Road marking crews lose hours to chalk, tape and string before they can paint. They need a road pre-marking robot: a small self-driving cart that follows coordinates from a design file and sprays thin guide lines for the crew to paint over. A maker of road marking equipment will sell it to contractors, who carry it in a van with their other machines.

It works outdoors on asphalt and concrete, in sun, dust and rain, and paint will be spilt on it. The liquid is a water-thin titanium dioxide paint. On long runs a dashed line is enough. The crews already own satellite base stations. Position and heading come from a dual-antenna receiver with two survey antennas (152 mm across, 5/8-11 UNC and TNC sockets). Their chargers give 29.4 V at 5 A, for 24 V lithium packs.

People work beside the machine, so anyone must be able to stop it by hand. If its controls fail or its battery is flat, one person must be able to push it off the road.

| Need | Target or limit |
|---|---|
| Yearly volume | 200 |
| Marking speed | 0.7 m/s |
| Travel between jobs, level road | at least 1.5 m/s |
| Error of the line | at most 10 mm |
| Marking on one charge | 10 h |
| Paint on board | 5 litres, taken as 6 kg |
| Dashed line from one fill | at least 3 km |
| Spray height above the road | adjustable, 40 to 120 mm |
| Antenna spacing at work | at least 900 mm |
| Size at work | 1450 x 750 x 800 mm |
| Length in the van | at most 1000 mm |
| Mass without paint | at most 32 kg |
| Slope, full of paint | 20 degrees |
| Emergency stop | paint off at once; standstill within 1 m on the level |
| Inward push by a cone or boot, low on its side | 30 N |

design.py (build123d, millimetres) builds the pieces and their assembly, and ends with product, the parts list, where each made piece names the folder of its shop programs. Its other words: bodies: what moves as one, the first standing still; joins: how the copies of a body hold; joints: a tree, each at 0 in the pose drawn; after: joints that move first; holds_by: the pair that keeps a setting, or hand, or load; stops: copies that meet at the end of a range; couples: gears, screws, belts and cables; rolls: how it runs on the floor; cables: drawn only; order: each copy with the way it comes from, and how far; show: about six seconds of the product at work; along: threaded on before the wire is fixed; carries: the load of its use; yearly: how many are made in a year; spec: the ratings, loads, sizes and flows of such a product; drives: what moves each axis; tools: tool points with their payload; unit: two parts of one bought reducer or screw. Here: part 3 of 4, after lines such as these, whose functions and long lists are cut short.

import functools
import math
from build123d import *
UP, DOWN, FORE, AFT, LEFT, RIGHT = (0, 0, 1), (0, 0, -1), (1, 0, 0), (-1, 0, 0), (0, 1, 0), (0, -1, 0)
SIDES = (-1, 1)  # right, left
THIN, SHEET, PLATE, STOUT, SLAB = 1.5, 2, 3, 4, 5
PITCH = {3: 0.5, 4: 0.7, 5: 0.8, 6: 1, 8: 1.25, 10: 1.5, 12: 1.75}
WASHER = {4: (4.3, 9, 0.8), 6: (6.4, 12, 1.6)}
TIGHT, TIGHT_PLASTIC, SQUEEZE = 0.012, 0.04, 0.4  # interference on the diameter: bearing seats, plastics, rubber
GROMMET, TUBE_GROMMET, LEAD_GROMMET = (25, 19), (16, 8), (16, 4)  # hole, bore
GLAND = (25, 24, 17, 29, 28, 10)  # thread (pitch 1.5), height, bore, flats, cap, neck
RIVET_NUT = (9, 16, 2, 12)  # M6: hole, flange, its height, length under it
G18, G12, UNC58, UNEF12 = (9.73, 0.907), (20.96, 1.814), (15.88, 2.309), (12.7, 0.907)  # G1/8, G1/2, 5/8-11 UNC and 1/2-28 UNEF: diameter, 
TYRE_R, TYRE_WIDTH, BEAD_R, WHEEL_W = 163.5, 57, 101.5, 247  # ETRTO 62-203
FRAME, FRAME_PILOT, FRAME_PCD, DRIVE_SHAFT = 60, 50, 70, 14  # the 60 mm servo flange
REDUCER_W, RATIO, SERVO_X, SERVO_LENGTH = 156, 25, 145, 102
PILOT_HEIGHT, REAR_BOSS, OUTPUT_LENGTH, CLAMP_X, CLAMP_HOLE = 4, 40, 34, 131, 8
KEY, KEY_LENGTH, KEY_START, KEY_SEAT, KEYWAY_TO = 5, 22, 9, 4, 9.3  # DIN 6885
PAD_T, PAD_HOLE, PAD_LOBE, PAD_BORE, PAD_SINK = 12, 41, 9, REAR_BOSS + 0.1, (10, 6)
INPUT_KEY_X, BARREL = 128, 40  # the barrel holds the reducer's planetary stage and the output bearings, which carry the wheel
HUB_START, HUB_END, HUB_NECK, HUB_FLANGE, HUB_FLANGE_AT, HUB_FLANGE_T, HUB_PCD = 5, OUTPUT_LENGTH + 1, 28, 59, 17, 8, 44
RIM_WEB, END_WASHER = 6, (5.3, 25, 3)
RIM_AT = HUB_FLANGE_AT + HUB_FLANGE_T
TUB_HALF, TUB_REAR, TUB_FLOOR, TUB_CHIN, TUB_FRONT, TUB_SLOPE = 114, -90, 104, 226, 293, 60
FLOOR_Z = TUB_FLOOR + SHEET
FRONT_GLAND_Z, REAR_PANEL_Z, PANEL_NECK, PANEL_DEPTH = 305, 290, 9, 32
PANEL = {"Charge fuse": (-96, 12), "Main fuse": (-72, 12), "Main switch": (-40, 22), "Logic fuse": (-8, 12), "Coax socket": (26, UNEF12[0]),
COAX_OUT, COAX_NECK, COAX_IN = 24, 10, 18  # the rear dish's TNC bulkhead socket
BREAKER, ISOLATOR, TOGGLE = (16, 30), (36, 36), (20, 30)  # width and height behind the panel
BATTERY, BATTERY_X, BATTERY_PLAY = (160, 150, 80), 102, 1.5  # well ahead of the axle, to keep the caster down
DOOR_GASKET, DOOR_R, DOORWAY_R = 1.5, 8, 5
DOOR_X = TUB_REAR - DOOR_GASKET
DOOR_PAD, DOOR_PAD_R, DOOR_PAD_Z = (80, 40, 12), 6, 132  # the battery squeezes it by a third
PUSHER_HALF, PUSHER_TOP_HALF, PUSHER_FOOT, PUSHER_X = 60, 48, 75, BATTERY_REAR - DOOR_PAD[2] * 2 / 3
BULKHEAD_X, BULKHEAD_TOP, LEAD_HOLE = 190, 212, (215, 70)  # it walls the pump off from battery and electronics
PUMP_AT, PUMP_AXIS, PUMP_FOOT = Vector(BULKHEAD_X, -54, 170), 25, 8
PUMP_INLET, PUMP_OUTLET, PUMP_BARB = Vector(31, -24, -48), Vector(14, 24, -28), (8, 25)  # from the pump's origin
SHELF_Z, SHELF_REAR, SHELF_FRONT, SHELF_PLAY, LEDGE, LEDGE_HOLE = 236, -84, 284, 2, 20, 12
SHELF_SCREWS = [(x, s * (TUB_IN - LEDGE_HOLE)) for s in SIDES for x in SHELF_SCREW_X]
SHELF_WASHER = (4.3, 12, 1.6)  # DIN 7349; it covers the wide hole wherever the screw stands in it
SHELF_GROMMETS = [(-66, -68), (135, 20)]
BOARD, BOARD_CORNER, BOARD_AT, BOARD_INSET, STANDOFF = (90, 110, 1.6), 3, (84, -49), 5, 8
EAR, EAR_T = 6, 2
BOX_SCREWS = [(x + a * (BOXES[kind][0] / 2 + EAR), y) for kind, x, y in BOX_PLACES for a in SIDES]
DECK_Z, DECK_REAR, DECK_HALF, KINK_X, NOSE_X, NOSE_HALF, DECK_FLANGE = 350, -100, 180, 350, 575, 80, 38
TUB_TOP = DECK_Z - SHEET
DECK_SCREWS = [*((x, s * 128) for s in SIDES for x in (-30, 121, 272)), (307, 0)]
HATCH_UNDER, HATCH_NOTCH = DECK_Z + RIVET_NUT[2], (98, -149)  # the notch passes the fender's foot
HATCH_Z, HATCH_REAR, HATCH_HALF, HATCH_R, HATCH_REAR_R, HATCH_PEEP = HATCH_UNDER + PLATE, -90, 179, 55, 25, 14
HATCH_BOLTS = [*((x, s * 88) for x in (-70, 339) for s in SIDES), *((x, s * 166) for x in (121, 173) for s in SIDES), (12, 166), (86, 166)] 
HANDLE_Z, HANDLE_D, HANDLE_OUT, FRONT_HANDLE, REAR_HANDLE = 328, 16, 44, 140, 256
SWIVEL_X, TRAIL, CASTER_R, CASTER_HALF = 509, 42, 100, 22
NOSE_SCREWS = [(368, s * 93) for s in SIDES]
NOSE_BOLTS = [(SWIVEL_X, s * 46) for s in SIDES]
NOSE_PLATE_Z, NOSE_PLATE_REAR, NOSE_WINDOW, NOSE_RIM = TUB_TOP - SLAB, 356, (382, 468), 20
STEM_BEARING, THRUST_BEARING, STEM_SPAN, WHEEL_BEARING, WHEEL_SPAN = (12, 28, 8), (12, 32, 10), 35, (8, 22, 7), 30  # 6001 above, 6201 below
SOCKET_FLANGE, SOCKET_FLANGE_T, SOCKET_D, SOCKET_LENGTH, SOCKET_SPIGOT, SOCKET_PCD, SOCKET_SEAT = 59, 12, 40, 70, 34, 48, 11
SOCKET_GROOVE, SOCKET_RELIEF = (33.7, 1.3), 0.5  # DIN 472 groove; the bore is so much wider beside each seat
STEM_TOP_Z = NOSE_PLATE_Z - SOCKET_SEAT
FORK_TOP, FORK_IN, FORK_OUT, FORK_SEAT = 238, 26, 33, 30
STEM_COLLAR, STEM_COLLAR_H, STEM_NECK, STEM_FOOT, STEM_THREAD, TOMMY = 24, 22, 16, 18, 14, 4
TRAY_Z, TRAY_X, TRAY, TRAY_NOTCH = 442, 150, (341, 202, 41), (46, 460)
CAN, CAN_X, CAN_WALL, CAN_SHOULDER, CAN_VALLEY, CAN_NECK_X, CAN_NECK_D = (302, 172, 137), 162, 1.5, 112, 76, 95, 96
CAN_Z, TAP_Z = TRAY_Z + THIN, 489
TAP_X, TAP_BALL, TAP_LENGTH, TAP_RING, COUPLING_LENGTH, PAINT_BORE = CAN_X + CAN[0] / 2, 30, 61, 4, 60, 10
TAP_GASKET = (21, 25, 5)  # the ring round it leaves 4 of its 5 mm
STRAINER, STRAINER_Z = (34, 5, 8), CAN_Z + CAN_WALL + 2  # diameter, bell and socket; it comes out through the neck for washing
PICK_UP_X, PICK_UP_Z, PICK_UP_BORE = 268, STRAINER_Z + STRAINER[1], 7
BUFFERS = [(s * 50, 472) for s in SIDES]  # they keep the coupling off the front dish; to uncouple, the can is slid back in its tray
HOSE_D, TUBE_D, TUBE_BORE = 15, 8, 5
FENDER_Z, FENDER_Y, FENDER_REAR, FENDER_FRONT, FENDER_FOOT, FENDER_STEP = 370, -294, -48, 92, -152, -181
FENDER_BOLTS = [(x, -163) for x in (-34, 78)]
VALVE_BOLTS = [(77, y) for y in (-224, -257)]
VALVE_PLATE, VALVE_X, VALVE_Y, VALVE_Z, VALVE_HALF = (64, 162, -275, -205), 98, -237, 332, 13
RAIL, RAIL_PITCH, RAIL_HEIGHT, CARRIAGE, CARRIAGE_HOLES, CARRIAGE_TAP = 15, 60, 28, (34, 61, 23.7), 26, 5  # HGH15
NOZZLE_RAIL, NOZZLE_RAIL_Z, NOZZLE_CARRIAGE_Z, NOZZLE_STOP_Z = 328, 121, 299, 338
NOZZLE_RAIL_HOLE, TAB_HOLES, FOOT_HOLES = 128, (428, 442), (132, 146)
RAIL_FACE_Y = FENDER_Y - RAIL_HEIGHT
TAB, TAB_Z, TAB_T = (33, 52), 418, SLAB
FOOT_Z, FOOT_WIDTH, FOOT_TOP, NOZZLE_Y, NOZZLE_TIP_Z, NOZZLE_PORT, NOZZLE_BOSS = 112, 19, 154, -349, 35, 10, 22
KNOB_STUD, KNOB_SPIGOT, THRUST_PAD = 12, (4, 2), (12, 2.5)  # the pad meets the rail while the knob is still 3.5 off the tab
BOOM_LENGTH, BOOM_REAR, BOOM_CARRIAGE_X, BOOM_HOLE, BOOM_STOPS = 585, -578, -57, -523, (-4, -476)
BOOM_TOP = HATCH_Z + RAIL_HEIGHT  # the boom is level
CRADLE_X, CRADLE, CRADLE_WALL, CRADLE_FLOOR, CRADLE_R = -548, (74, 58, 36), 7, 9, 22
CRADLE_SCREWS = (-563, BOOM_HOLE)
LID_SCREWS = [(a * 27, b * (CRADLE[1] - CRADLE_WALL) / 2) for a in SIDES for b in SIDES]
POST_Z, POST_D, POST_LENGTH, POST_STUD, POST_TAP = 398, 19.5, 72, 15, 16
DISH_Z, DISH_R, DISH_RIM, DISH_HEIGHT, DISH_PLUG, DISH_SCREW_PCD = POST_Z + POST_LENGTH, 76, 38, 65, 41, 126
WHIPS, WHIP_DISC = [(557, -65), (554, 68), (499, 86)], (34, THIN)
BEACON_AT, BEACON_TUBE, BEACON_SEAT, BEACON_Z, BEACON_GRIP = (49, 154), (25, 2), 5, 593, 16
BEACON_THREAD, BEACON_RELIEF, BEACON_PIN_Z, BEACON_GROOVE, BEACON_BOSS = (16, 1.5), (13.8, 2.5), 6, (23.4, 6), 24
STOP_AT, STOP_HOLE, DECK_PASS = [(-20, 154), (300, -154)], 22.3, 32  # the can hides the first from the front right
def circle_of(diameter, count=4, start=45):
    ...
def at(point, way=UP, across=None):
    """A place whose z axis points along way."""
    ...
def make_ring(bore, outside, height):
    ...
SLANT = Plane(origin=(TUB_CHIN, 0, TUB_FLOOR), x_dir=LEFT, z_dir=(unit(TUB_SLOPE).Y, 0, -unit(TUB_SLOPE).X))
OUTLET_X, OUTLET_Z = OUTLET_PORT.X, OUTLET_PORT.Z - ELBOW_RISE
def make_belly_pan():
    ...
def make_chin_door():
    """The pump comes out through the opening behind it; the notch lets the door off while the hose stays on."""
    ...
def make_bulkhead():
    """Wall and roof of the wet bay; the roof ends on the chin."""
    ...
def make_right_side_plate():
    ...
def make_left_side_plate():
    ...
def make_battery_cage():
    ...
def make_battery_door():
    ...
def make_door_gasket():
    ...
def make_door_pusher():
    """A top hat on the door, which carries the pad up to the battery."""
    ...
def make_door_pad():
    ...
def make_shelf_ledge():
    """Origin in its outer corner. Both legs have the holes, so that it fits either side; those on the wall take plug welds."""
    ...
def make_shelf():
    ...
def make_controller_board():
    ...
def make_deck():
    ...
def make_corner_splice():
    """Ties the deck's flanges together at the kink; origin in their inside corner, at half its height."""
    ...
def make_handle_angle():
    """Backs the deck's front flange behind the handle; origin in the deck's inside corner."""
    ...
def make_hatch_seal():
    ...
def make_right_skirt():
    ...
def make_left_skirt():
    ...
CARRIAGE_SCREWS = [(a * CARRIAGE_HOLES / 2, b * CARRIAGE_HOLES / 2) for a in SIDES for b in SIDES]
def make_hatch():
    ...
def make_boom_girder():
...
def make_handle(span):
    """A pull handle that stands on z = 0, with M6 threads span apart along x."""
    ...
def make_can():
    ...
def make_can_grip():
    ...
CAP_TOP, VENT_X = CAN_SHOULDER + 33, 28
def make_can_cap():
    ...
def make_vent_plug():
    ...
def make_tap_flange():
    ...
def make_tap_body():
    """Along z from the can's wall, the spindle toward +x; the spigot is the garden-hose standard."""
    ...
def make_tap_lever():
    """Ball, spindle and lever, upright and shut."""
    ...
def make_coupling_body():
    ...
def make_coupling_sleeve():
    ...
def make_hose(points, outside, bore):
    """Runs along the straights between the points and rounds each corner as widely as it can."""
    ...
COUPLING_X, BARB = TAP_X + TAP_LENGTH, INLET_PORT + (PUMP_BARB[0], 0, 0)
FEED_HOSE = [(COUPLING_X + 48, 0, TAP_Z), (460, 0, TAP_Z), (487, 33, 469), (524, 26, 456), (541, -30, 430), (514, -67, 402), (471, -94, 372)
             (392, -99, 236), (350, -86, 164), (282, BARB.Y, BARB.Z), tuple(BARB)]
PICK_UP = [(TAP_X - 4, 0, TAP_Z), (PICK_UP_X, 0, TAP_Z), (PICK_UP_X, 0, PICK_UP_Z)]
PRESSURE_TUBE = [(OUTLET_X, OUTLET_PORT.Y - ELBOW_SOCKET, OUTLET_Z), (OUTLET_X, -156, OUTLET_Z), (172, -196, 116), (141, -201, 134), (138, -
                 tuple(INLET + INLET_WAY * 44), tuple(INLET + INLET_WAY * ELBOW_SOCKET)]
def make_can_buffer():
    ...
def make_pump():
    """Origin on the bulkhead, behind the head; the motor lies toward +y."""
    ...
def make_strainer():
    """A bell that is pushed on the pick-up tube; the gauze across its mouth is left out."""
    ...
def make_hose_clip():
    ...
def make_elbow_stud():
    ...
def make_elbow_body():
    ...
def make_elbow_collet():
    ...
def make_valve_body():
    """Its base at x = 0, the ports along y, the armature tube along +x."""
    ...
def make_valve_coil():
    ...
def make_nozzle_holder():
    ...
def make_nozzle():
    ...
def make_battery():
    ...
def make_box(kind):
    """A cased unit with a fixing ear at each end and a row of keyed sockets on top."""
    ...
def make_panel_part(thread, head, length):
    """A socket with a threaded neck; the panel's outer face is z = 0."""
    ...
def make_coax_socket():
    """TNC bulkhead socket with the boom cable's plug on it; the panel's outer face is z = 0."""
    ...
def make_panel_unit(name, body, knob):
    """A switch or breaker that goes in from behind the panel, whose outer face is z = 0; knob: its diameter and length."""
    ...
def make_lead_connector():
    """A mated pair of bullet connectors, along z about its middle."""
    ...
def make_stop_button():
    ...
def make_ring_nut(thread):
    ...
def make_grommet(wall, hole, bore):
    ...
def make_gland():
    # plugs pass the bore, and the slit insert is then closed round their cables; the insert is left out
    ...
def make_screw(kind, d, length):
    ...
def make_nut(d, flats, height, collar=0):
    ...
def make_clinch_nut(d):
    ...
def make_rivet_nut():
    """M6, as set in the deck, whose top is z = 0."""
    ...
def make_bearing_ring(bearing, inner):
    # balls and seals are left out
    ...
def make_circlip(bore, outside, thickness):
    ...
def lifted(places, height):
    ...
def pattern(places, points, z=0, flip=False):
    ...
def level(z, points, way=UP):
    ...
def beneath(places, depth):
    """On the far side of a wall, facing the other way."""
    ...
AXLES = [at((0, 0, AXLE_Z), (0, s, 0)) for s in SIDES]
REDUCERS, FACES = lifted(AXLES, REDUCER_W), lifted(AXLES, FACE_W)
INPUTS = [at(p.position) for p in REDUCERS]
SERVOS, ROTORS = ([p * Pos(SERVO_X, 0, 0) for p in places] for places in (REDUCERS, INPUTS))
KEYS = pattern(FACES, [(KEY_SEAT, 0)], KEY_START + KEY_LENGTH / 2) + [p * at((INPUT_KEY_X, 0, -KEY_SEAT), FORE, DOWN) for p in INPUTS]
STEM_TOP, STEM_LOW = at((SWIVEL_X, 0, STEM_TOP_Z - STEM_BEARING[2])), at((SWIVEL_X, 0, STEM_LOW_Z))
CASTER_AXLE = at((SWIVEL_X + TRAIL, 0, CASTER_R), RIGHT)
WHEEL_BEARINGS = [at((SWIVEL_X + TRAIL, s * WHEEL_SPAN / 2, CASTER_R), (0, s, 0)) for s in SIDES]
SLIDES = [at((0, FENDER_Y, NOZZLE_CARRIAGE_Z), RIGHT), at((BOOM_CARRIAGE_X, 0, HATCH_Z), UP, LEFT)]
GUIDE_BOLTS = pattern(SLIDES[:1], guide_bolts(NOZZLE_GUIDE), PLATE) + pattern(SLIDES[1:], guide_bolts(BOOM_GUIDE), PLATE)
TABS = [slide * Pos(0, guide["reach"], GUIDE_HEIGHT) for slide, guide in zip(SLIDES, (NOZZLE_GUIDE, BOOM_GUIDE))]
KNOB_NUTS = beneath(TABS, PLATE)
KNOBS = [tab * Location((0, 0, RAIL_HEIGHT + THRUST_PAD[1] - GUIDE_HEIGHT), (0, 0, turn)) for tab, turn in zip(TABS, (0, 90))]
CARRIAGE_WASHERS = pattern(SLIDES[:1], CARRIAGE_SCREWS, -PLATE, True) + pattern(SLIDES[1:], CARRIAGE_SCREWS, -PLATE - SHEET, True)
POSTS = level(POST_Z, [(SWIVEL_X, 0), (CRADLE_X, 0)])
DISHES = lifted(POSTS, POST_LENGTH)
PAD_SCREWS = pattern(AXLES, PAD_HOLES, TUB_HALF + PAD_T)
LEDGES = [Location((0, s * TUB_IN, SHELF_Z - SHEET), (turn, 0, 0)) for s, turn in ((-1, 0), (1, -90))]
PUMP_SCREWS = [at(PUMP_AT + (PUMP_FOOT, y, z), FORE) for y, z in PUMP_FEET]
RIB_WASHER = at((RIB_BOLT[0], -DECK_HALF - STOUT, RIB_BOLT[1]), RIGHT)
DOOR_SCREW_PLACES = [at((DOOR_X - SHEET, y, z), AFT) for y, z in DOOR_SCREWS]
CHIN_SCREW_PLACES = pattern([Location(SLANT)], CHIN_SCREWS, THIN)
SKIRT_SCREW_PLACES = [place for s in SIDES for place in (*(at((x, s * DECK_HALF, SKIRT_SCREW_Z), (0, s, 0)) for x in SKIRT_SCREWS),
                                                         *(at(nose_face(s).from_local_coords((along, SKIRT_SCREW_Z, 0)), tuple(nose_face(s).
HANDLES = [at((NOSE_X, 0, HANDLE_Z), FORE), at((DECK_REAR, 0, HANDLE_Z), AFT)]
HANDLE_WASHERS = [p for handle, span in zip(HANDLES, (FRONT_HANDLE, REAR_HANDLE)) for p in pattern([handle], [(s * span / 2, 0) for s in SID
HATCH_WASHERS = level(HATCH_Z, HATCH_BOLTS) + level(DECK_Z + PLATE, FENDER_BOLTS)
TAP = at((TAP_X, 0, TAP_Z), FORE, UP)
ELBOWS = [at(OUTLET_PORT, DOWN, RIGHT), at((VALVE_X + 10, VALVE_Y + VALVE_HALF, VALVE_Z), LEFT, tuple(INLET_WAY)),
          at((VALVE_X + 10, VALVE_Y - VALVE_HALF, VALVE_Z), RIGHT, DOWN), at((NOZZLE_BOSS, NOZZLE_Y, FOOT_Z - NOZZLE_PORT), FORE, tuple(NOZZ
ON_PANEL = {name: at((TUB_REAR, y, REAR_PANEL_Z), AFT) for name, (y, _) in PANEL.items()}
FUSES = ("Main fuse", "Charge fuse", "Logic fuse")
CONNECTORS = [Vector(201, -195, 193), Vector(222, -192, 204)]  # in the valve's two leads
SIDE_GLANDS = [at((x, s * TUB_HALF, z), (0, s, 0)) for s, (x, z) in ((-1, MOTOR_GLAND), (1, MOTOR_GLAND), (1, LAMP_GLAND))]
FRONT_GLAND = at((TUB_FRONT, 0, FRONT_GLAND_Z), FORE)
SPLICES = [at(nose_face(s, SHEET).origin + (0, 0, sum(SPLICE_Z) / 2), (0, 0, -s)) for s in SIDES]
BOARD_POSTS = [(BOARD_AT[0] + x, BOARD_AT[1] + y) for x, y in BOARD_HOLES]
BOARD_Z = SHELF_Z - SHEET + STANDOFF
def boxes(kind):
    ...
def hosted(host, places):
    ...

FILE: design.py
CLINCH_NUTS = {  # size: the sheet that takes each nut, and its place
    4: hosted("Shelf-1", level(SHELF_Z - SHEET, BOX_SCREWS, DOWN)) + hosted("Bulkhead-1", beneath(PUMP_SCREWS, PUMP_FOOT + THIN))
    + hosted("Shelf ledge-1", level(SHELF_Z - SHEET - THIN, SHELF_SCREWS[:3], DOWN)) + hosted("Shelf ledge-2", level(SHELF_Z - SHEET - THIN, SHELF_SCREWS[3:], DOWN)),
    5: hosted("Right side plate-1", level(TUB_TOP - PLATE, DECK_SCREWS[:3], DOWN)) + hosted("Left side plate-1", level(TUB_TOP - PLATE, DECK_SCREWS[3:6], DOWN))
    + hosted("Belly pan-1", level(TUB_TOP - SHEET, DECK_SCREWS[6:], DOWN) + beneath(DOOR_SCREW_PLACES, 2 * SHEET + DOOR_GASKET) + beneath(CHIN_SCREW_PLACES, SHEET + THIN))
    + hosted("Right skirt-1", beneath(SKIRT_SCREW_PLACES[:5], SHEET + THIN)) + hosted("Left skirt-1", beneath(SKIRT_SCREW_PLACES[5:], SHEET + THIN)),
    6: hosted("Right side plate-1", beneath(PAD_SCREWS[:4], PAD_T + PLATE)) + hosted("Left side plate-1", beneath(PAD_SCREWS[4:], PAD_T + PLATE)) + hosted("Deck-1", level(TUB_TOP, FENDER_BOLTS, DOWN))
    + hosted("Fender-1", beneath(GUIDE_BOLTS[:4], 2 * PLATE)) + hosted("Hatch-1", beneath(GUIDE_BOLTS[4:], 2 * PLATE)) + hosted("Valve bracket-1", level(FENDER_Z - 3 * PLATE, VALVE_BOLTS, DOWN))
    + hosted("Fender stay-1", beneath([RIB_WASHER], STOUT + SHEET + THIN + PLATE)) + hosted("Nozzle guide-1", KNOB_NUTS[:1]) + hosted("Boom guide-1", KNOB_NUTS[1:])}


def copies(piece, places):
    return [place * piece for place in places]


if __name__ == "__main__":
    washer = make_ring(*WASHER[6])
    assembly = Compound(children=[
        Location() * make_belly_pan(),  # Belly pan-1
        Location() * make_right_side_plate(),  # Right side plate-1
        Location() * make_left_side_plate(),  # Left side plate-1
        *copies(make_clinch_nut(4), [p for _, p in CLINCH_NUTS[4]]),  # Clinch nut M4
        *copies(make_clinch_nut(5), [p for _, p in CLINCH_NUTS[5]]),  # Clinch nut M5
        *copies(make_clinch_nut(6), [p for _, p in CLINCH_NUTS[6]]),  # Clinch nut M6
        Location() * make_bulkhead(),  # Bulkhead-1
        *copies(make_shelf_ledge(), LEDGES),  # Shelf ledge
        Location() * make_fender_stay(),  # Fender stay-1
        *copies(make_grommet(SHEET, *GROMMET), level(SHELF_Z, SHELF_GROMMETS)),  # Grommet
        at((OUTLET_X, -TUB_HALF, OUTLET_Z), RIGHT) * make_grommet(PLATE, *TUBE_GROMMET),  # Tube grommet-1
        Pos(*LEAD_HOLE, BULKHEAD_TOP) * make_grommet(THIN, *LEAD_GROMMET),  # Lead grommet-1
        *copies(make_gland(), [*SIDE_GLANDS, FRONT_GLAND]),  # Cable gland
        *copies(make_nut(GLAND[0], 32, 6), beneath(SIDE_GLANDS, PLATE) + beneath([FRONT_GLAND], SHEET)),  # Gland nut
        Location(SLANT) * make_chin_door(),  # Chin door-1
        Pos(0, 0, FLOOR_Z) * make_battery_cage(),  # Battery cage-1
        Pos(BATTERY_X, 0, FLOOR_Z) * make_battery(),  # Battery-1
        Pos(DOOR_X, 0, 0) * make_battery_door(),  # Battery door-1
        at((DOOR_X, 0, 0), FORE) * make_door_gasket(),  # Door gasket-1
        at((DOOR_X, 0, DOOR_PAD_Z), FORE) * make_door_pusher(),  # Door pusher-1
        at((PUSHER_X, 0, DOOR_PAD_Z), FORE) * make_door_pad(),  # Door pad-1
        *copies(make_screw("button", 5, 10), DOOR_SCREW_PLACES + CHIN_SCREW_PLACES),  # Door screw
        ON_PANEL["Main switch"] * make_panel_unit("Main switch", ISOLATOR, (19, 16)),  # Main switch-1
        ON_PANEL["Main switch"] * make_ring_nut(PANEL["Main switch"][1]),  # Switch nut-1
        ON_PANEL["Main fuse"] * make_panel_unit("Main fuse", BREAKER, (8, 7)),  # Main fuse-1
        ON_PANEL["Charge fuse"] * make_panel_unit("Charge fuse", BREAKER, (8, 7)),  # Charge fuse-1
        ON_PANEL["Logic fuse"] * make_panel_unit("Logic fuse", BREAKER, (8, 7)),  # Logic fuse-1
        ON_PANEL["Release switch"] * make_panel_unit("Release switch", TOGGLE, (6, 16)),  # Release switch-1
        *copies(make_ring_nut(PANEL["Main fuse"][1]), [ON_PANEL[name] for name in (*FUSES, "Release switch")]),  # Panel nut
        ON_PANEL["Charge socket"] * make_panel_part(PANEL["Charge socket"][1], 21, 20),  # Charge socket-1
        beneath([ON_PANEL["Charge socket"]], SHEET)[0] * make_ring_nut(PANEL["Charge socket"][1]),  # Socket nut-1
        ON_PANEL["Coax socket"] * make_coax_socket(),  # Coax socket-1
        beneath([ON_PANEL["Coax socket"]], SHEET)[0] * make_nut(UNEF12[0], 16, 3),  # Coax nut-1
        Pos(0, 0, SHELF_Z) * make_shelf(),  # Shelf-1
        *copies(make_ring(*SHELF_WASHER), level(SHELF_Z, SHELF_SCREWS)),  # Shelf washer
        *copies(make_screw("button", 4, 8), level(SHELF_Z + SHELF_WASHER[2], SHELF_SCREWS)),  # Shelf screw
        *copies(make_ring(3, 4.2, STANDOFF), level(SHELF_Z - SHEET, BOARD_POSTS)),  # Standoff
        Pos(*BOARD_AT, BOARD_Z) * make_controller_board(),  # Controller board-1
        *copies(make_screw("button", 3, 6), level(BOARD_Z + BOARD[2], BOARD_POSTS)),  # Board screw
        *copies(make_box("driver"), boxes("driver")),  # Servo driver
        *copies(make_box("receiver"), boxes("receiver")),  # Satellite receiver
        *copies(make_box("computer"), boxes("computer")),  # Navigation computer
        *copies(make_box("remote"), boxes("remote")),  # Remote receiver
        *copies(make_box("contactor"), boxes("contactor")),  # Contactor
        boxes("fuse")[0] * make_box("fuse"),  # Precharge fuse-1
        boxes("timer")[0] * make_box("timer"),  # Stop timer-1
        boxes("bar")[0] * make_box("bar"),  # Minus bar-1
        *copies(make_screw("button", 4, 8), level(SHELF_Z + EAR_T, BOX_SCREWS)),  # Box screw
        *copies(make_drive_pad(), lifted(AXLES, TUB_HALF)),  # Drive pad
        *copies(make_screw("cap", 6, 20), PAD_SCREWS),  # Pad screw
        *copies(make_screw("cap", 5, 16), pattern(AXLES, FRAME_HOLES, TUB_HALF + PAD_SINK[1], True)),  # Reducer screw
        *copies(make_reducer_housing(), REDUCERS),  # Reducer housing
        *copies(make_reducer_input(), INPUTS),  # Reducer input
        *copies(make_reducer_output(), REDUCERS),  # Reducer output
        *copies(make_screw("set", 5, 5), pattern(INPUTS, [(CLAMP_X, 0)], -KEY_SEAT - KEY - 5, True)),  # Input set screw
        *copies(make_plug(CLAMP_HOLE), [p * at((CLAMP_X, 0, s * FRAME / 2), (0, 0, s)) for p in INPUTS for s in SIDES]),  # Reducer plug
        *copies(make_servo_case(), SERVOS),  # Servo case
        *copies(make_case_screw(), [servo * p for servo in SERVOS for p in CASE_SCREWS]),  # Servo case screw
        *copies(make_servo_rotor(), ROTORS),  # Servo rotor
        *copies(make_screw("cap", 4, 16), [p * at((8, y, z), FORE) for p in SERVOS for y, z in FRAME_HOLES]),  # Servo screw
        *copies(make_key(), KEYS),  # Key
        *copies(make_hub(), FACES),  # Hub
        *copies(make_ring(*END_WASHER), lifted(FACES, HUB_END)),  # Hub washer
        *copies(make_screw("cap", 5, 12), lifted(FACES, HUB_END + END_WASHER[2])),  # Hub screw
        *copies(make_drive_rim(), lifted(AXLES, WHEEL_W)),  # Drive rim
        *copies(make_drive_tyre(), lifted(AXLES, WHEEL_W)),  # Drive tyre
        *copies(washer, pattern(FACES, circle_of(HUB_PCD), RIM_AT + RIM_WEB)),  # Wheel washer
        *copies(make_screw("cap", 6, 16), pattern(FACES, circle_of(HUB_PCD), RIM_AT + RIM_WEB + WASHER[6][2])),  # Wheel screw
        Pos(0, 0, DECK_Z) * make_deck(),  # Deck-1
        *copies(make_corner_splice(), SPLICES),  # Corner splice
        Pos(NOSE_X - SHEET, 0, TUB_TOP) * make_handle_angle(),  # Handle angle-1
        Pos(0, 0, DECK_Z) * make_hatch_seal(),  # Hatch seal-1
        *copies(make_rivet_nut(), level(DECK_Z, HATCH_BOLTS)),  # Rivet nut
        *copies(make_screw("button", 5, 8), level(DECK_Z, DECK_SCREWS)),  # Deck screw
        Location() * make_right_skirt(),  # Right skirt-1
        Location() * make_left_skirt(),  # Left skirt-1
        *copies(make_screw("pan", 5, 8), SKIRT_SCREW_PLACES),  # Skirt screw
        HANDLES[0] * make_handle(FRONT_HANDLE),  # Front handle-1
        HANDLES[1] * make_handle(REAR_HANDLE),  # Rear handle-1
        *copies(washer, HANDLE_WASHERS),  # Handle washer
        *copies(make_screw("hex", 6, 16), lifted(HANDLE_WASHERS, WASHER[6][2])),  # Handle bolt
        Pos(SWIVEL_X, 0, NOSE_PLATE_Z) * make_nose_plate(),  # Nose plate-1
        *copies(make_screw("pan", 5, 8), level(DECK_Z, NOSE_SCREWS)),  # Nose screw
        Pos(SWIVEL_X, 0, DECK_Z) * make_antenna_bracket(),  # Antenna bracket-1
        *copies(make_screw("hex", 8, 20), level(DECK_Z + PLATE, NOSE_BOLTS)),  # Nose bolt
        *copies(make_nut(8, 13, 6.8, 2.4), [*level(NOSE_PLATE_Z, NOSE_BOLTS, DOWN), *beneath([CASTER_AXLE], FORK_SEAT)]),  # Lock nut M8
        Pos(SWIVEL_X, 0, NOSE_PLATE_Z) * make_caster_housing(),  # Caster housing-1
        *copies(make_screw("sunk", 5, 16), pattern([Pos(SWIVEL_X, 0, TUB_TOP)], circle_of(SOCKET_PCD))),  # Caster screw
        STEM_TOP * make_bearing_ring(STEM_BEARING, False),  # Stem outer ring-1
        STEM_TOP * make_bearing_ring(STEM_BEARING, True),  # Stem inner ring-1
        STEM_LOW * make_bearing_ring(THRUST_BEARING, False),  # Thrust outer ring-1
        STEM_LOW * make_bearing_ring(THRUST_BEARING, True),  # Thrust inner ring-1
        STEM_LOW * Pos(0, 0, THRUST_BEARING[2]) * make_stem_spacer(),  # Stem spacer-1
        STEM_LOW * Pos(0, 0, -1.2) * make_circlip(27, SOCKET_GROOVE[0], 1.2),  # Stem circlip-1
        Pos(SWIVEL_X, 0, FORK_TOP) * make_caster_stem(),  # Caster stem-1
        Pos(SWIVEL_X, 0, STEM_TOP_Z) * make_nut(10, 16, 8.4, 3),  # Stem nut-1
        Pos(SWIVEL_X, 0, 0) * make_caster_fork(),  # Caster fork-1
        CASTER_AXLE * make_caster_rim(),  # Caster rim-1
        CASTER_AXLE * make_caster_tyre(),  # Caster tyre-1
        *copies(make_bearing_ring(WHEEL_BEARING, False), WHEEL_BEARINGS),  # Caster outer ring
        *copies(make_bearing_ring(WHEEL_BEARING, True), WHEEL_BEARINGS),  # Caster inner ring
        CASTER_AXLE * Pos(0, 0, -WHEEL_SPAN / 2) * make_wheel_spacer(),  # Wheel spacer-1
        CASTER_AXLE * Pos(0, 0, FORK_SEAT) * make_screw("cap", 8, 70),  # Caster axle-1
        Pos(0, 0, HATCH_UNDER) * make_hatch(),  # Hatch-1
        Pos(0, 0, HATCH_UNDER) * make_boom_girder(),  # Boom girder-1
        Pos(0, 0, HATCH_Z) * make_riser(),  # Riser-1
        Pos(TRAY_X, 0, TRAY_Z) * make_tray(),  # Tray-1
        *copies(make_can_buffer(), [at((TRAY_X + TRAY[0] / 2 - THIN, y, z), FORE) for y, z in BUFFERS]),  # Can buffer
        *copies(washer, HATCH_WASHERS),  # Hatch washer
        *copies(make_screw("hex", 6, 20), lifted(HATCH_WASHERS, WASHER[6][2])),  # Hatch bolt
        Location() * make_fender(),  # Fender-1
        Location() * make_fender_rib(),  # Fender rib-1
        RIB_WASHER * washer,  # Rib washer-1
        RIB_WASHER * Pos(0, 0, WASHER[6][2]) * make_screw("cap", 6, 20),  # Rib screw-1
        Pos(0, 0, FENDER_Z - PLATE) * make_valve_plate(),  # Valve plate-1
        Location() * make_valve_bracket(),  # Valve bracket-1
        *copies(make_screw("hex", 6, 16), level(FENDER_Z, VALVE_BOLTS)),  # Valve bolt

        Pos(VALVE_X, VALVE_Y, VALVE_Z) * make_valve_body(),  # Valve body-1
        Pos(VALVE_X, VALVE_Y, VALVE_Z) * make_valve_coil(),  # Valve coil-1
        *copies(make_lead_connector(), [at(p, FORE) for p in CONNECTORS]),  # Lead connector
        *copies(make_screw("button", 4, 8), [at((VALVE_X - PLATE, y, z), AFT) for y, z in VALVE_SCREWS]),  # Valve screw
        *copies(make_carriage(), SLIDES),  # Carriage
        *copies(make_ring(*WASHER[4]), CARRIAGE_WASHERS),  # Carriage washer
        *copies(make_screw("cap", 4, 8), lifted(CARRIAGE_WASHERS[:4], WASHER[4][2])),  # Carriage screw
        *copies(make_screw("cap", 4, 10), lifted(CARRIAGE_WASHERS[4:], WASHER[4][2])),  # Girder screw
        SLIDES[0] * Pos(0, 0, RAIL_HEIGHT) * make_nozzle_rail(),  # Nozzle rail-1
        SLIDES[1] * Pos(0, 0, RAIL_HEIGHT) * make_boom_rail(),  # Boom rail-1
        *copies(make_screw("cap", 4, 8), [at((0, RAIL_FACE_Y + RAIL, NOZZLE_STOP_Z), LEFT), *level(BOOM_TOP - RAIL, [(x, 0) for x in BOOM_STOPS], DOWN)]),  # Stop screw
        SLIDES[0] * make_nozzle_guide(),  # Nozzle guide-1
        SLIDES[1] * make_boom_guide(),  # Boom guide-1
        TABS[0] * Pos(0, 0, -PLATE - STOUT) * make_clamp_plate(),  # Clamp plate-1
        TABS[1] * Pos(0, 0, -PLATE - SLAB) * make_boom_clamp_plate(),  # Boom clamp plate-1
        *copies(washer, GUIDE_BOLTS),  # Guide washer
        *copies(make_screw("hex", 6, 12), lifted(GUIDE_BOLTS, WASHER[6][2])),  # Guide bolt
        *copies(make_knob(), KNOBS),  # Knob
        *copies(make_thrust_pad(), KNOBS),  # Thrust pad
        at((0, RAIL_FACE_Y, TAB_Z), RIGHT) * make_rail_tab(),  # Rail tab-1
        *copies(make_screw("cap", 4, 14), [at((0, RAIL_FACE_Y + RAIL - 5.3, z), LEFT) for z in TAB_HOLES]),  # Tab screw
        Pos(0, NOZZLE_Y, FOOT_Z) * make_nozzle_bracket(),  # Nozzle bracket-1
        *copies(make_screw("cap", 4, 16), [at((0, RAIL_FACE_Y + RAIL + STOUT, z), LEFT) for z in FOOT_HOLES]),  # Bracket screw
        Pos(0, NOZZLE_Y, FOOT_Z) * make_nozzle_holder(),  # Nozzle holder-1
        Pos(0, NOZZLE_Y, FOOT_Z + STOUT) * make_nut(5, 8, 4.7, 1.5),  # Nozzle nut-1
        Pos(0, NOZZLE_Y, FOOT_Z - 38) * make_nozzle(),  # Nozzle-1
        *copies(make_elbow_stud(), ELBOWS),  # Elbow stud
        *copies(make_elbow_body(), ELBOWS),  # Elbow body
        *copies(make_elbow_collet(), ELBOWS),  # Elbow collet
        Pos(CRADLE_X, 0, CRADLE_Z) * make_cradle(),  # Cradle-1
        *copies(make_screw("button", 4, 20), level(BOOM_TOP, [(x, 0) for x in CRADLE_SCREWS])),  # Cradle screw
        Pos(CRADLE_X, 0, POST_Z - PLATE) * make_cradle_lid(),  # Cradle lid-1
        *copies(make_screw("button", 3, 10), pattern(POSTS[1:], LID_SCREWS)),  # Lid screw
        *copies(make_antenna_post(), POSTS),  # Antenna post
        *copies(make_screw("button", 8, 16), beneath(POSTS, PLATE)),  # Post screw
        *copies(make_dish_base(), DISHES),  # Dish base
        *copies(make_dish_dome(), DISHES),  # Dish dome
        *copies(make_dish_socket(), pattern(DISHES, [(DISH_PLUG, 0)])),  # Dish socket
        *copies(make_dish_boot(), pattern(DISHES, [(DISH_PLUG, 0)])),  # Dish boot
        *copies(make_whip_disc(), level(DECK_Z, WHIPS)),  # Whip disc
        Pos(*WHIPS[0], DECK_Z + WHIP_DISC[1]) * make_near_whip(),  # Mobile whip-1
        Pos(*WHIPS[1], DECK_Z + WHIP_DISC[1]) * make_far_whip(),  # Wifi whip-1
        Pos(*WHIPS[2], DECK_Z + WHIP_DISC[1]) * make_tall_whip(),  # Remote whip-1
        Pos(*BEACON_AT, HATCH_Z) * make_beacon_foot(),  # Beacon foot-1
        at((*BEACON_AT, HATCH_UNDER), DOWN) * make_nut(16, 24, 8),  # Beacon nut-1
        Pos(*BEACON_AT, HATCH_Z + BEACON_SEAT) * make_beacon_post(),  # Beacon post-1
        Pos(*BEACON_AT, BEACON_Z) * make_beacon_base(),  # Beacon base-1
        Pos(*BEACON_AT, BEACON_Z) * make_beacon_lens(),  # Beacon lens-1
        at((BEACON_AT[0], BEACON_AT[1] + BEACON_TUBE[0] / 2 + 6, HATCH_Z + BEACON_GRIP), LEFT) * make_screw("set", 5, 6),  # Foot set screw-1
        at((BEACON_AT[0], BEACON_AT[1] + BEACON_GROOVE[0] / 2 + 12, BEACON_Z + BEACON_PIN_Z), LEFT) * make_screw("set", 5, 12),  # Beacon set screw-1
        *copies(make_stop_button(), level(HATCH_Z, STOP_AT)),  # Stop button
        *copies(make_ring_nut(22), level(HATCH_UNDER, STOP_AT, DOWN)),  # Button nut
        Pos(CAN_X, 0, CAN_Z) * make_can(),  # Can-1
        Pos(CAN_X, 0, CAN_Z) * make_can_grip(),  # Can grip-1
        Pos(CAN_X + CAN_NECK_X, 0, CAN_Z + CAP_TOP) * make_can_cap(),  # Can cap-1
        Pos(CAN_X + CAN_NECK_X + VENT_X, 0, CAN_Z + CAP_TOP + 2.5) * make_vent_plug(),  # Vent plug-1
        TAP * make_tap_flange(),  # Tap flange-1
        TAP * Pos(0, 0, (TAP_RING - TAP_GASKET[2]) / 2) * make_ring(*TAP_GASKET),  # Tap gasket-1
        Pos(PICK_UP[0]) * make_hose(PICK_UP, PAINT_BORE + TIGHT_PLASTIC, PICK_UP_BORE),  # Pick-up tube-1
        Pos(PICK_UP_X, 0, STRAINER_Z) * make_strainer(),  # Strainer-1
        TAP * make_tap_body(),  # Tap body-1
        Pos(TAP_X + TAP_BALL, 0, TAP_Z) * make_tap_lever(),  # Tap lever-1
        TAP * Pos(0, 0, TAP_LENGTH) * make_coupling_body(),  # Coupling body-1
        TAP * Pos(0, 0, TAP_LENGTH) * make_coupling_sleeve(),  # Coupling sleeve-1
        Pos(FEED_HOSE[0]) * make_hose(FEED_HOSE, HOSE_D, PAINT_BORE),  # Feed hose-1
        Pos(PUMP_AT) * make_pump(),  # Pump-1
        *copies(make_screw("button", 4, 12), PUMP_SCREWS),  # Pump screw
        at(BARB + (3, 0, 0), FORE) * make_hose_clip(),  # Hose clip-1
        Pos(PRESSURE_TUBE[0]) * make_hose(PRESSURE_TUBE, TUBE_D, TUBE_BORE),  # Pressure tube-1
    ])


# ---- The product

def many(piece, count, first=1):
    return [f"{piece}-{k}" for k in range(first, first + count)]


def made(name, material, finish):
    return {"folder": name.lower().replace(" ", "_"), "material": material, "finish": finish}


def bought(name, finish, grams, material="steel", **more):
    return {"bought": name, "finish": finish, "grams": grams, "material": material, **more}


def thread(size, start, end, male=False):
    d, pitch = size if isinstance(size, tuple) else (size, PITCH[size])
    return {"male": male, "d": d, "pitch": pitch, "from": list(start), "to": list(end)}


def threads_in(size, points, z0, z1):
    return [thread(size, (x, y, z0), (x, y, z1)) for x, y in points]


YELLOW, BLACK, ALU, SHEET_ALU, BAR_ALU = "#f0b000 paint", "black plastic", "aluminium", "aluminium 5052-H32", "aluminium 6061-T6"
MILD_STEEL, CARBON_STEEL, ALLOY_STEEL, STAINLESS, FERRITIC = "mild steel S235", "steel C45", "alloy steel 42CrMo4", "stainless steel 303", "stainless steel 430"
A2 = {"material": "stainless steel 304", "finish": "stainless steel"}  # screws, nuts and washers
SERVO = "servo motor 24 V 200 W 0.64 N m 3000 rpm, 60 mm flange, with keyed shaft, 2500-line encoder and holding brake that stays open at half voltage"
REDUCER = "right-angle planetary reducer 25:1, 60 mm flange, keyed input, 40 N m, 900 N across the output shaft"
GUIDE = "linear guide size 15: rail cut and drilled to order, with HGH15 carriage"
DRIVE_WHEEL, CASTER_WHEEL = "wheelchair wheel 12.5 x 2.25 (62-203), pneumatic", "wheelchair caster wheel 200 x 50, solid tyre"
DISH, LAMP = "multi-band GNSS survey antenna 152 mm, 5 V, 5/8-11 UNC, TNC", "LED beacon 24 V 3 W, amber, for a 25 mm pole"
WATER_CAN, BALL_TAP, QUICK = "water can 5 L with grip and vented cap", "ball tap G1/2 with seat friction and garden-hose spigot", "garden-hose quick coupling for 15 mm hose"
ELBOW, SOLENOID = "push-in swivel elbow G1/8 for 8 mm tube", "solenoid valve 24 V 5 W, 2/2 normally closed, G1/8"
STANDARD = {
    "Clinch nut M4": "CLINCH M4", "Clinch nut M5": "CLINCH M5", "Clinch nut M6": "CLINCH M6", "Standoff": "STANDOFF M3x8", "Can buffer": "FOOT 12x6",
    "Door screw": "ISO7380 M5x10", "Shelf screw": "ISO7380 M4x8", "Board screw": "ISO7380 M3x6", "Box screw": "ISO7380 M4x8", "Pump screw": "ISO7380 M4x12",
    "Pad screw": "ISO4762 M6x20", "Reducer screw": "ISO4762 M5x16", "Input set screw": "ISO4026 M5x5", "Servo screw": "ISO4762 M4x16", "Hub screw": "ISO4762 M5x12",
    "Rib washer": "ISO7089 M6", "Rib screw": "ISO4762 M6x20", "Wheel washer": "ISO7089 M6", "Wheel screw": "ISO4762 M6x16",
    "Deck screw": "ISO7380 M5x8", "Skirt screw": "ISO7045 M5x8", "Handle washer": "ISO7089 M6", "Handle bolt": "ISO4017 M6x16", "Nose screw": "ISO7045 M5x8", "Nose bolt": "ISO4017 M8x20", "Lock nut M8": "ISO7040 M8",
    "Caster screw": "ISO10642 M5x16", "Stem outer ring": "BEARING 6001", "Stem inner ring": "BEARING 6001", "Thrust outer ring": "BEARING 6201", "Thrust inner ring": "BEARING 6201", "Stem nut": "ISO7040 M10",
    "Caster outer ring": "BEARING 608", "Caster inner ring": "BEARING 608", "Caster axle": "ISO4762 M8x70",
    "Hatch washer": "ISO7089 M6", "Hatch bolt": "ISO4017 M6x20", "Valve bolt": "ISO4017 M6x16", "Valve screw": "ISO7380 M4x8",
    "Carriage washer": "ISO7089 M4", "Carriage screw": "ISO4762 M4x8", "Girder screw": "ISO4762 M4x10", "Stop screw": "ISO4762 M4x8",
    "Guide washer": "ISO7089 M6", "Guide bolt": "ISO4017 M6x12", "Tab screw": "ISO4762 M4x14", "Bracket screw": "ISO4762 M4x16", "Nozzle nut": "ISO7040 M5",
    "Cradle screw": "ISO7380 M4x20", "Lid screw": "ISO7380 M3x10", "Post screw": "ISO7380 M8x16", "Beacon nut": "ISO4035 M16x1.5", "Foot set screw": "ISO4026 M5x6", "Beacon set screw": "ISO4026 M5x12"}

PIECES = {
    **{name: made(name, SHEET_ALU, YELLOW) for name in ("Belly pan", "Right side plate", "Left side plate", "Nose plate", "Battery door", "Chin door", "Deck", "Corner splice", "Handle angle", "Right skirt", "Left skirt",
                                                        "Bulkhead", "Battery cage", "Shelf ledge", "Door pusher", "Fender rib", "Fender stay", "Clamp plate", "Boom clamp plate",
                                                        "Hatch", "Boom girder", "Riser", "Tray", "Fender", "Valve plate", "Valve bracket", "Nozzle guide", "Boom guide", "Rail tab", "Antenna bracket")},
    **{name: made(name, SHEET_ALU, ALU) for name in ("Shelf", "Cradle lid")},
    **{name: made(name, BAR_ALU, ALU) for name in ("Drive pad", "Caster housing", "Cradle", "Antenna post", "Beacon foot", "Beacon post")},
    **{name: made(name, STAINLESS, "stainless steel") for name in ("Stem spacer", "Wheel spacer")},
    "Hub": made("Hub", CARBON_STEEL, "zinc steel"),
    "Caster stem": made("Caster stem", ALLOY_STEEL, "zinc steel"),
    "Nozzle bracket": made("Nozzle bracket", MILD_STEEL, YELLOW),
    "Whip disc": made("Whip disc", FERRITIC, "stainless steel"),
    **{name: made(name, "foam", "black foam") for name in ("Door pad", "Hatch seal")},
    "Door gasket": made("Door gasket", "rubber EPDM", "black rubber"),
    "Controller board": made("Controller board", "FR4", "green plastic"),
    **{name: {"bought": spec, **(A2 if spec.startswith("ISO") else {})} for name, spec in STANDARD.items()},
    "Grommet": bought("grommet 25 mm for 2 mm sheet", "black rubber", 3, "rubber EPDM"),
    "Tube grommet": bought("grommet 16 mm, 8 mm bore, for 3 mm sheet", "black rubber", 2, "rubber EPDM"),
    "Lead grommet": bought("slit grommet 16 mm, 4 mm bore, for 1.5 mm sheet", "black rubber", 2, "rubber EPDM"),
    "Lead connector": bought("pair of insulated bullet connectors 4 mm", "#c01830 plastic", 2, "PVC"),
    "Rivet nut": bought("rivet nut M6, knurled, with a 16 x 2 flange", "zinc steel", 5, set=True, threads=threads_in(6, [(0, 0)], -SHEET - 2, -RIVET_NUT[3])),
    "Cable gland": bought("cable gland M25 x 1.5 with slit multi-hole insert, for leads with plugs up to 16 mm", BLACK, 16, "PA6", threads=[thread((GLAND[0], 1.5), (0, 0, 0), (0, 0, -GLAND[5]), True)]),
    "Coax socket": bought("sealed TNC bulkhead socket, 1/2-28 UNEF neck, with SMA lead", "nickel", 18, "brass", threads=[thread(UNEF12, (0, 0, 0), (0, 0, -COAX_NECK), True)]),
    "Coax nut": bought("panel nut 1/2-28 UNEF", "nickel", 2, "brass", threads=[thread(UNEF12, (0, 0, 0), (0, 0, 3))]),
    "Gland nut": bought("gland lock nut M25 x 1.5", BLACK, 3, "PA6", threads=[thread((GLAND[0], 1.5), (0, 0, 0), (0, 0, 6))]),
    "Battery": bought("lithium battery pack 24 V 20 Ah with handle, protection board and thermistor, 40 A steady, 80 A for 10 s", "#2050a0 plastic", 2700, "ABS"),
    **{name: bought(what, BLACK, grams, "PA6", threads=[thread((PANEL[name][1], 1), (0, 0, -SHEET), (0, 0, PANEL_NECK), True)]) for name, what, grams in (
        ("Main switch", "battery isolator 48 V 100 A, sealed, M22 neck", 95), ("Release switch", "two-pole changeover toggle switch 30 V 6 A, sealed, M12 neck", 25),
        ("Main fuse", "push-to-reset circuit breaker 50 V 60 A, sealed, M12 neck", 35), ("Charge fuse", "push-to-reset circuit breaker 50 V 7 A, sealed, M12 neck", 20),
        ("Logic fuse", "push-to-reset circuit breaker 50 V 5 A, sealed, M12 neck", 20))},
    "Switch nut": bought("panel nut M22 x 1", BLACK, 2, "PA6", threads=[thread((PANEL["Main switch"][1], 1), (0, 0, 0), (0, 0, 4))]),
    "Panel nut": bought("panel nut M12 x 1", BLACK, 1, "PA6", threads=[thread((PANEL["Main fuse"][1], 1), (0, 0, 0), (0, 0, 4))]),
    "Charge socket": bought("charge socket GX16 29.4 V 5 A with cap", "chrome", 14, "zinc", threads=[thread((PANEL["Charge socket"][1], 1), (0, 0, 0), (0, 0, -13), True)]),
    "Socket nut": bought("panel nut M16 x 1", "chrome", 3, "brass", threads=[thread((PANEL["Charge socket"][1], 1), (0, 0, 0), (0, 0, 4))]),
    "Stop button": bought("emergency stop button 22 mm, twist release, 24 V 6 A, normally closed", "red plastic", 40, "PA6", threads=[thread((22, 1), (0, 0, 0), (0, 0, -14), True)]),
    "Button nut": bought("panel nut M22 x 1", BLACK, 2, "PA6", threads=[thread((22, 1), (0, 0, 0), (0, 0, 4))]),
    "Servo driver": bought("servo driver 20 to 50 V, 12 A, 32 A peak, CAN, with wired quick-stop input", "black paint", 240, ALU),
    "Satellite receiver": bought("dual-antenna RTK receiver with inertial unit, 5 V 2 W", "#404850 paint", 140, ALU),
    "Navigation computer": bought("navigation computer with 4G modem and Wi-Fi, 5 V 5 W", "#404850 paint", 130, ALU),
    "Remote receiver": bought("remote-control receiver 5 V 0.3 W", BLACK, 18, "ABS"),
    "Contactor": bought("power relay 24 V coil 1.8 W, 80 A contacts", BLACK, 65, "PA6"),
    "Precharge fuse": bought("fuse holder with 0.315 A time-lag fuse 5 x 20", BLACK, 20, "PA6"),
    "Stop timer": bought("off-delay timer relay 12 to 30 V, 1 s, 5 A contact", BLACK, 40, "PA6"),
    "Minus bar": bought("covered four-way bus bar 80 A", BLACK, 35, "PA6"),
    "Reducer housing": bought(REDUCER, "#202020 paint", 1170, ALU, threads=[*threads_in(5, FRAME_HOLES, -FRAME / 2, 13 - FRAME / 2), *(thread(4, (SERVO_X, y, z), (SERVO_X - 12, y, z)) for y, z in FRAME_HOLES)]),
    "Reducer input": bought(REDUCER, "steel", 170, threads=[thread(5, (CLAMP_X, 0, -14), (CLAMP_X, 0, -KEYWAY_TO))]),
    "Reducer output": bought(REDUCER, "steel", 250, threads=threads_in(5, [(0, 0)], FRAME / 2 + BARREL + OUTPUT_LENGTH, FRAME / 2 + BARREL + OUTPUT_LENGTH - 13)),
    "Servo case": bought(SERVO, "#242424 paint", 850, ALU),
    "Servo case screw": bought(SERVO, "steel", 0.2),
    "Servo rotor": bought(SERVO, "steel", 220),
    "Key": bought("parallel key DIN 6885 A 5 x 5 x 22", "steel", 4),
    "Stem circlip": bought("circlip DIN 472 32 x 1.2", "blackened steel", 2, "spring steel", flexible=True),
    "Reducer plug": bought("rubber plug for an 8 mm bore", "black rubber", 0.5, "rubber EPDM"),
    "Hub washer": bought("thick washer 5.3 x 25 x 3", "stainless steel", 11, "stainless steel 304"),
    "Shelf washer": bought("heavy washer 4.3 x 12 x 1.6", "stainless steel", 1.2, "stainless steel 304"),
    "Drive rim": bought(DRIVE_WHEEL, BLACK, 480, "PA6-GF30"),
    "Drive tyre": bought(DRIVE_WHEEL, "#383838 rubber", 560, "rubber NR"),
    "Caster fork": bought("wheelchair caster fork for a 200 mm wheel, M12 stem thread", "#262626 paint", 380, ALU, threads=threads_in(12, [(0, 0)], FORK_TOP, FORK_TOP - STEM_FOOT - 3)),
    "Caster rim": bought(CASTER_WHEEL, "#303030 plastic", 220, "PA6-GF30"),
    "Caster tyre": bought(CASTER_WHEEL, "#484644 rubber", 380, "rubber NR"),
    **{name: bought(f"pull handle 16 mm, {span} mm centres, M6", "black paint", grams, ALU, threads=threads_in(6, [(-span / 2, 0), (span / 2, 0)], 0, 14))
       for name, span, grams in (("Front handle", FRONT_HANDLE, 105), ("Rear handle", REAR_HANDLE, 170))},
    "Carriage": bought(GUIDE, "steel", 180, threads=threads_in(4, CARRIAGE_SCREWS, 0, CARRIAGE_TAP)),
    "Nozzle rail": bought(GUIDE, "#6a625a steel", 470, threads=threads_in(4, [(0, y) for y in NOZZLE_RAIL_THREADS], -RAIL, 0)),
    "Boom rail": bought(GUIDE, "#808080 steel", 840, threads=threads_in(4, [(0, y) for y in BOOM_THREADS], -RAIL, 0)),
    "Knob": bought("wing knob with M6 x 12 steel stud and 4 mm spigot", BLACK, 18, "PA6", threads=[thread(6, (0, 0, KNOB_STUD), (0, 0, 0), True)]),
    "Thrust pad": bought("brass thrust pad 12 x 2.5 for a 4 mm spigot", "brass", 2, "brass"),
    "Dish base": bought(DISH, "#38342f paint", 250, ALU, threads=[thread(UNC58, (0, 0, 0), (0, 0, POST_STUD + 3))]),
    "Dish dome": bought(DISH, "white plastic", 100, "ASA"),
    "Dish socket": bought(DISH, "nickel", 14, "brass"),
    "Dish boot": bought(DISH, "black rubber", 3, "TPE"),
    "Mobile whip": bought("4G whip antenna with SMA lead and 32 mm magnet base, 25 N", BLACK, 35, "ABS"),
    "Wifi whip": bought("Wi-Fi whip antenna with SMA lead and 32 mm magnet base, 25 N", BLACK, 35, "ABS"),
    "Remote whip": bought("433 MHz whip antenna with SMA lead and 32 mm magnet base, 25 N", BLACK, 35, "ABS"),
    "Beacon base": bought(LAMP, BLACK, 90, "ABS", threads=[thread(5, (0, BEACON_BOSS, BEACON_PIN_Z), (0, 12.6, BEACON_PIN_Z))]),
    "Beacon lens": bought(LAMP, "#e88400 plastic", 35, "PC"),
    "Can": bought(WATER_CAN, "#4a82c4 clear plastic", 380, "PC", threads=[thread(G12, (CAN[0] / 2, 0, TAP_Z - CAN_Z), (CAN[0] / 2 - 13, 0, TAP_Z - CAN_Z))]),
    "Can grip": bought(WATER_CAN, "#5b93dc plastic", 25, "PP"),
    "Can cap": bought(WATER_CAN, "#0c6fe0 plastic", 40, "PP"),
    "Vent plug": bought(WATER_CAN, BLACK, 4, "PP"),
    "Tap flange": bought("stainless backing ring G1/2", "stainless steel", 20, "stainless steel 304"),
    "Tap gasket": bought("flat gasket 21 x 25 x 5", "black rubber", 1, "rubber EPDM"),
    "Pick-up tube": bought("rigid dip-pipe bend 10 x 7", "clear", 3, "PP"),
    "Tap body": bought(BALL_TAP, "#3c424c plastic", 40, "PVC", threads=[thread(G12, (0, 0, 4), (0, 0, -12), True)]),
    "Tap lever": bought(BALL_TAP, "#0aa0b4 plastic", 14, "PP"),
    "Coupling body": bought(QUICK, "#787470 plastic", 25, "PP"),
    "Coupling sleeve": bought(QUICK, "#ff6a1e plastic", 10, "ABS"),
    "Feed hose": bought("silicone hose 15 x 10", "#dccfc0 plastic", 95, "silicone", tube=HOSE_D),
    "Pressure tube": bought("polyurethane tube 8 x 5", "#a08868 plastic", 14, "TPU", tube=TUBE_D),
    "Pump": bought("self-priming diaphragm pump 24 V 12 W, 0.6 L/min, with built-in bypass valve set to 3 bar, 10 mm barb in, G1/8 out", BLACK, 330, "PP", threads=[thread(G18, PUMP_OUTLET, PUMP_OUTLET + (0, 0, 8))]),
    "Strainer": bought("push-on foot strainer 100 mesh for a 10 mm pipe", "clear", 5, "PP"),
    "Hose clip": bought("spring band hose clip 15 mm", "zinc steel", 3, "spring steel"),
    "Elbow stud": bought(ELBOW, "nickel", 9, "brass", threads=[thread(G18, (0, 0, 0), (0, 0, -7), True)]),
    "Elbow body": bought(ELBOW, BLACK, 5, "PBT-GF30"),
    "Elbow collet": bought(ELBOW, "#3070d0 plastic", 1, "acetal (POM)"),
    "Valve body": bought(SOLENOID, "brass", 85, "brass", threads=[*(thread(G18, (10, s * VALVE_HALF, 0), (10, s * (VALVE_HALF - 8), 0)) for s in SIDES), *(thread(4, (0, 0, z - VALVE_Z), (VALVE_TAP, 0, z - VALVE_Z)) for _, z in VALVE_SCREWS)]),
    "Valve coil": bought(SOLENOID, BLACK, 70, "PA6"),
    "Nozzle holder": bought("nozzle holder, elbow G1/8 with M5 stud", "nickel", 45, "brass", threads=[thread(5, (0, 0, 0), (0, 0, 11), True), thread(G18, (0, 0, -38), (0, 0, -30)), thread(G18, (NOZZLE_BOSS, 0, -NOZZLE_PORT), (NOZZLE_BOSS - 8, 0, -NOZZLE_PORT))]),
    "Nozzle": bought("anti-drip nozzle 0.5 mm with tip strainer, G1/8", "stainless steel", 35, "stainless steel 304", threads=[thread(G18, (0, 0, 0), (0, 0, 7), True)]),
}


def one(*pieces, copy=1):
    return [f"{piece}-{copy}" for piece in pieces]


def set_of(piece, count, which):
    """The which-th set of count copies."""
    return many(piece, count, 1 + (which - 1) * count)


def put(names, way, travel=40):
    return {"put": [names] if isinstance(names, str) else names, "from": list(way), "travel": travel}


def group(name, first, *steps):
    return {"group": name, "steps": [{"put": [first] if isinstance(first, str) else first}, *steps]}


def clinch(sheet):
    """The steps that press the nuts into this sheet."""
    ways = {}
    for size, nuts in CLINCH_NUTS.items():
        for k, (host, place) in enumerate(nuts, 1):
            if host == sheet:
                ways.setdefault(tuple(round(v, 3) for v in place.z_axis.direction), []).append(f"Clinch nut M{size}-{k}")
    return [put(names, way, 6) for way, names in ways.items()]


def elbow(k):
    return one("Elbow stud", "Elbow body", "Elbow collet", copy=k)


def dish(k):
    return one("Dish base", "Dish dome", "Dish socket", "Dish boot", copy=k)


def rings(bearing, k):
    return one(f"{bearing} outer ring", f"{bearing} inner ring", copy=k)


WHEELS = ((1, "right", RIGHT, LEFT), (2, "left", LEFT, RIGHT))  # copy, side, outward, inward


def side_steps(k, side, out, inward):
    stay = [group("stay", "Fender stay-1", *clinch("Fender stay-1")), put("@stay", out)] if side == "right" else []
    return [group(f"{side} ledge", f"Shelf ledge-{k}", *clinch(f"Shelf ledge-{k}")),
            group(f"{side} side", f"{side.title()} side plate-1", *clinch(f"{side.title()} side plate-1"), put(f"@{side} ledge", inward), *stay), put(f"@{side} side", out)]


def drive_steps(k, side, out, inward):
    return [
        group(f"{side} servo", [*one("Servo case", "Servo rotor", copy=k), *set_of("Servo case screw", len(CASE_SCREWS), k)], put(f"Key-{k + 2}", DOWN, 10)),
        group(f"{side} drive", one("Reducer housing", "Reducer input", "Reducer output", copy=k), put(f"Key-{k}", FORE, 10), put(f"Drive pad-{k}", inward), put(set_of("Reducer screw", 4, k), inward),
              put(f"@{side} servo", FORE), put(set_of("Servo screw", 4, k), FORE, 110), put(f"Input set screw-{k}", DOWN),
              put(f"Reducer plug-{2 * k - 1}", DOWN, 10), put(f"Reducer plug-{2 * k}", UP, 10), put(f"Hub-{k}", out), put(f"Hub washer-{k}", out), put(f"Hub screw-{k}", out)),
        put(f"@{side} drive", out), put(set_of("Pad screw", 4, k), out, 80)]


def skirt_steps(k, side, out, inward):
    nose = tuple(SKIRT_SCREW_PLACES[5 * k - 1].z_axis.direction)
    return [put(f"@{side} skirt", DOWN, 60), put(many("Skirt screw", 3, 5 * k - 4), out, 15), put(many("Skirt screw", 2, 5 * k - 1), nose, 15)]


CHIN_OUT = tuple(SLANT.z_dir)
ORDER = [
    {"put": ["Belly pan-1"]}, *clinch("Belly pan-1"), group("bulkhead", "Bulkhead-1", *clinch("Bulkhead-1")), put("@bulkhead", UP, 260), put("Battery cage-1", UP, 260),
    *(step for wheel in WHEELS for step in side_steps(*wheel)), put("Nose plate-1", UP), put("Tube grommet-1", RIGHT, 10), put("Lead grommet-1", UP, 10),
    group("pump", "Pump-1", put(elbow(1), DOWN)), put("@pump", FORE, 110), put(many("Pump screw", 4), FORE, 110),
    {"put": ["Feed hose-1"], "in_place": "threaded"}, {"put": ["Hose clip-1"], "along": "Feed hose-1"},
    *(step for wheel in WHEELS for step in drive_steps(*wheel)),
    group("shelf", "Shelf-1", *clinch("Shelf-1"), put(many("Standoff", 4), DOWN, 15), put(many("Grommet", 2), UP, 10), put("Controller board-1", UP), put(many("Board screw", 4), UP),
          put([*many("Servo driver", 2), *one("Satellite receiver", "Navigation computer", "Remote receiver", "Contactor", "Precharge fuse", "Stop timer", "Minus bar")], UP), put(many("Box screw", len(BOX_SCREWS)), UP, 50)),
    put("@shelf", UP, 150), put(many("Shelf washer", len(SHELF_SCREWS)), UP, 120), put(many("Shelf screw", len(SHELF_SCREWS)), UP, 120),
    put("Cable gland-1", RIGHT, 15), put("Gland nut-1", LEFT, 12), put(many("Cable gland", 2, 2), LEFT, 15), put(many("Gland nut", 2, 2), RIGHT, 12), put("Cable gland-4", FORE, 15), put("Gland nut-4", AFT, 12),
    put(one("Charge socket", "Coax socket"), AFT), put(one("Socket nut", "Coax nut"), FORE, 22),
    put(one("Main switch", "Release switch", *FUSES), FORE, 30), put(["Switch nut-1", *many("Panel nut", 4)], AFT, 30),
    *(group(f"{side} skirt", f"{side.title()} skirt-1", *clinch(f"{side.title()} skirt-1")) for _, side, _, _ in WHEELS),
    group("caster wheel", one("Caster rim", "Caster tyre"), put(rings("Caster", 1), RIGHT, 15), put("Wheel spacer-1", LEFT), put(rings("Caster", 2), LEFT, 15)),
    group("swivel", "Caster housing-1", put(rings("Thrust", 1), DOWN), put("Stem circlip-1", DOWN), put("Stem spacer-1", UP, 60), put(rings("Stem", 1), UP),
          put("Caster stem-1", DOWN, 80), put("Stem nut-1", UP)),
    put("@swivel", DOWN, 60), put(many("Caster screw", 4), UP),
    group("front post", "Antenna bracket-1", put("Antenna post-1", UP), put("Post screw-1", DOWN, 50)),
    group("deck", "Deck-1", *clinch("Deck-1"), put(many("Corner splice", 2), DOWN), put("Handle angle-1", DOWN), put(many("Rivet nut", len(HATCH_BOLTS)), UP, 15), put("Hatch seal-1", UP, 10), put("Front handle-1", FORE),
          put(set_of("Handle washer", 2, 1), AFT, 20), put(set_of("Handle bolt", 2, 1), AFT, 20), *(step for wheel in WHEELS for step in skirt_steps(*wheel))),
    put("@deck", UP, 150), put(many("Deck screw", len(DECK_SCREWS)), UP), put(many("Nose screw", 2), UP),
    put("Rear handle-1", AFT), put(set_of("Handle washer", 2, 2), FORE, 20), put(set_of("Handle bolt", 2, 2), FORE, 20),
    put("@front post", UP), put(many("Nose bolt", 2), UP), put(many("Lock nut M8", 2), DOWN),
    put("Caster fork-1", DOWN), put("@caster wheel", DOWN, 130), put("Caster axle-1", RIGHT, 80), put("Lock nut M8-3", LEFT),
    group("rear post", "Cradle lid-1", put("Antenna post-2", UP), put("Post screw-2", DOWN)),
    group("boom", ["Boom rail-1", "Carriage-2"], put(many("Stop screw", 2, 2), DOWN, 15), put("Cradle-1", DOWN), put(many("Cradle screw", 2), UP), put("@rear post", UP), put(many("Lid screw", 4), UP)),
    group("boom guide", "Boom guide-1", put("Boom clamp plate-1", DOWN), *clinch("Boom guide-1"), put("Knob-2", UP), put("Thrust pad-2", DOWN, 10)),
    group("stand", "Riser-1", put("Tray-1", UP)),
    group("hatch", "Hatch-1", *clinch("Hatch-1"), put("Boom girder-1", DOWN), put("@stand", UP), put(many("Can buffer", 2), AFT, 10),
          put("@boom", AFT, 140), put(set_of("Carriage washer", 4, 2), DOWN), put(many("Girder screw", 4), DOWN), put("@boom guide", UP, 60), put(set_of("Guide washer", 4, 2), UP), put(set_of("Guide bolt", 4, 2), UP),
          put(["Beacon foot-1", *many("Stop button", 2)], UP, 50), put(["Beacon nut-1", *many("Button nut", 2)], DOWN), put("Beacon post-1", UP), put(one("Beacon base", "Beacon lens"), UP), put(one("Foot set screw", "Beacon set screw"), LEFT, 15)),
    put("@hatch", UP, 60), put(many("Hatch washer", len(HATCH_BOLTS)), UP), put(many("Hatch bolt", len(HATCH_BOLTS)), UP),
    *(step for k, _, out, _ in WHEELS for step in (put(one("Drive rim", "Drive tyre", copy=k), out, 70), put(set_of("Wheel washer", 4, k), out), put(set_of("Wheel screw", 4, k), out))),
    group("nozzle slide", ["Nozzle rail-1", "Carriage-1"], put("Stop screw-1", LEFT, 15), put("Rail tab-1", RIGHT), put(many("Tab screw", 2), LEFT), put("Nozzle bracket-1", DOWN), put(many("Bracket screw", 2), LEFT),
          put("Nozzle holder-1", DOWN), put("Nozzle nut-1", UP, 15), put("Nozzle-1", DOWN), put(elbow(4), FORE)),
    group("nozzle guide", "Nozzle guide-1", put("Clamp plate-1", LEFT), *clinch("Nozzle guide-1"), put("Knob-1", RIGHT), put("Thrust pad-1", LEFT, 10)),
    group("valve", "Valve bracket-1", *clinch("Valve bracket-1"), put(one("Valve body", "Valve coil"), FORE), put(many("Valve screw", 2), AFT), put(elbow(2), LEFT), put(elbow(3), RIGHT), put("Valve plate-1", UP)),
    group("fender", "Fender-1", put("Fender rib-1", AFT), *clinch("Fender-1"), put("@nozzle slide", RIGHT), put(set_of("Carriage washer", 4, 1), LEFT, 15), put(many("Carriage screw", 4), LEFT, 15), put("@nozzle guide", RIGHT),
          put(set_of("Guide washer", 4, 1), RIGHT), put(set_of("Guide bolt", 4, 1), RIGHT), put("@valve", FORE, 60), put(many("Valve bolt", 2), UP)),
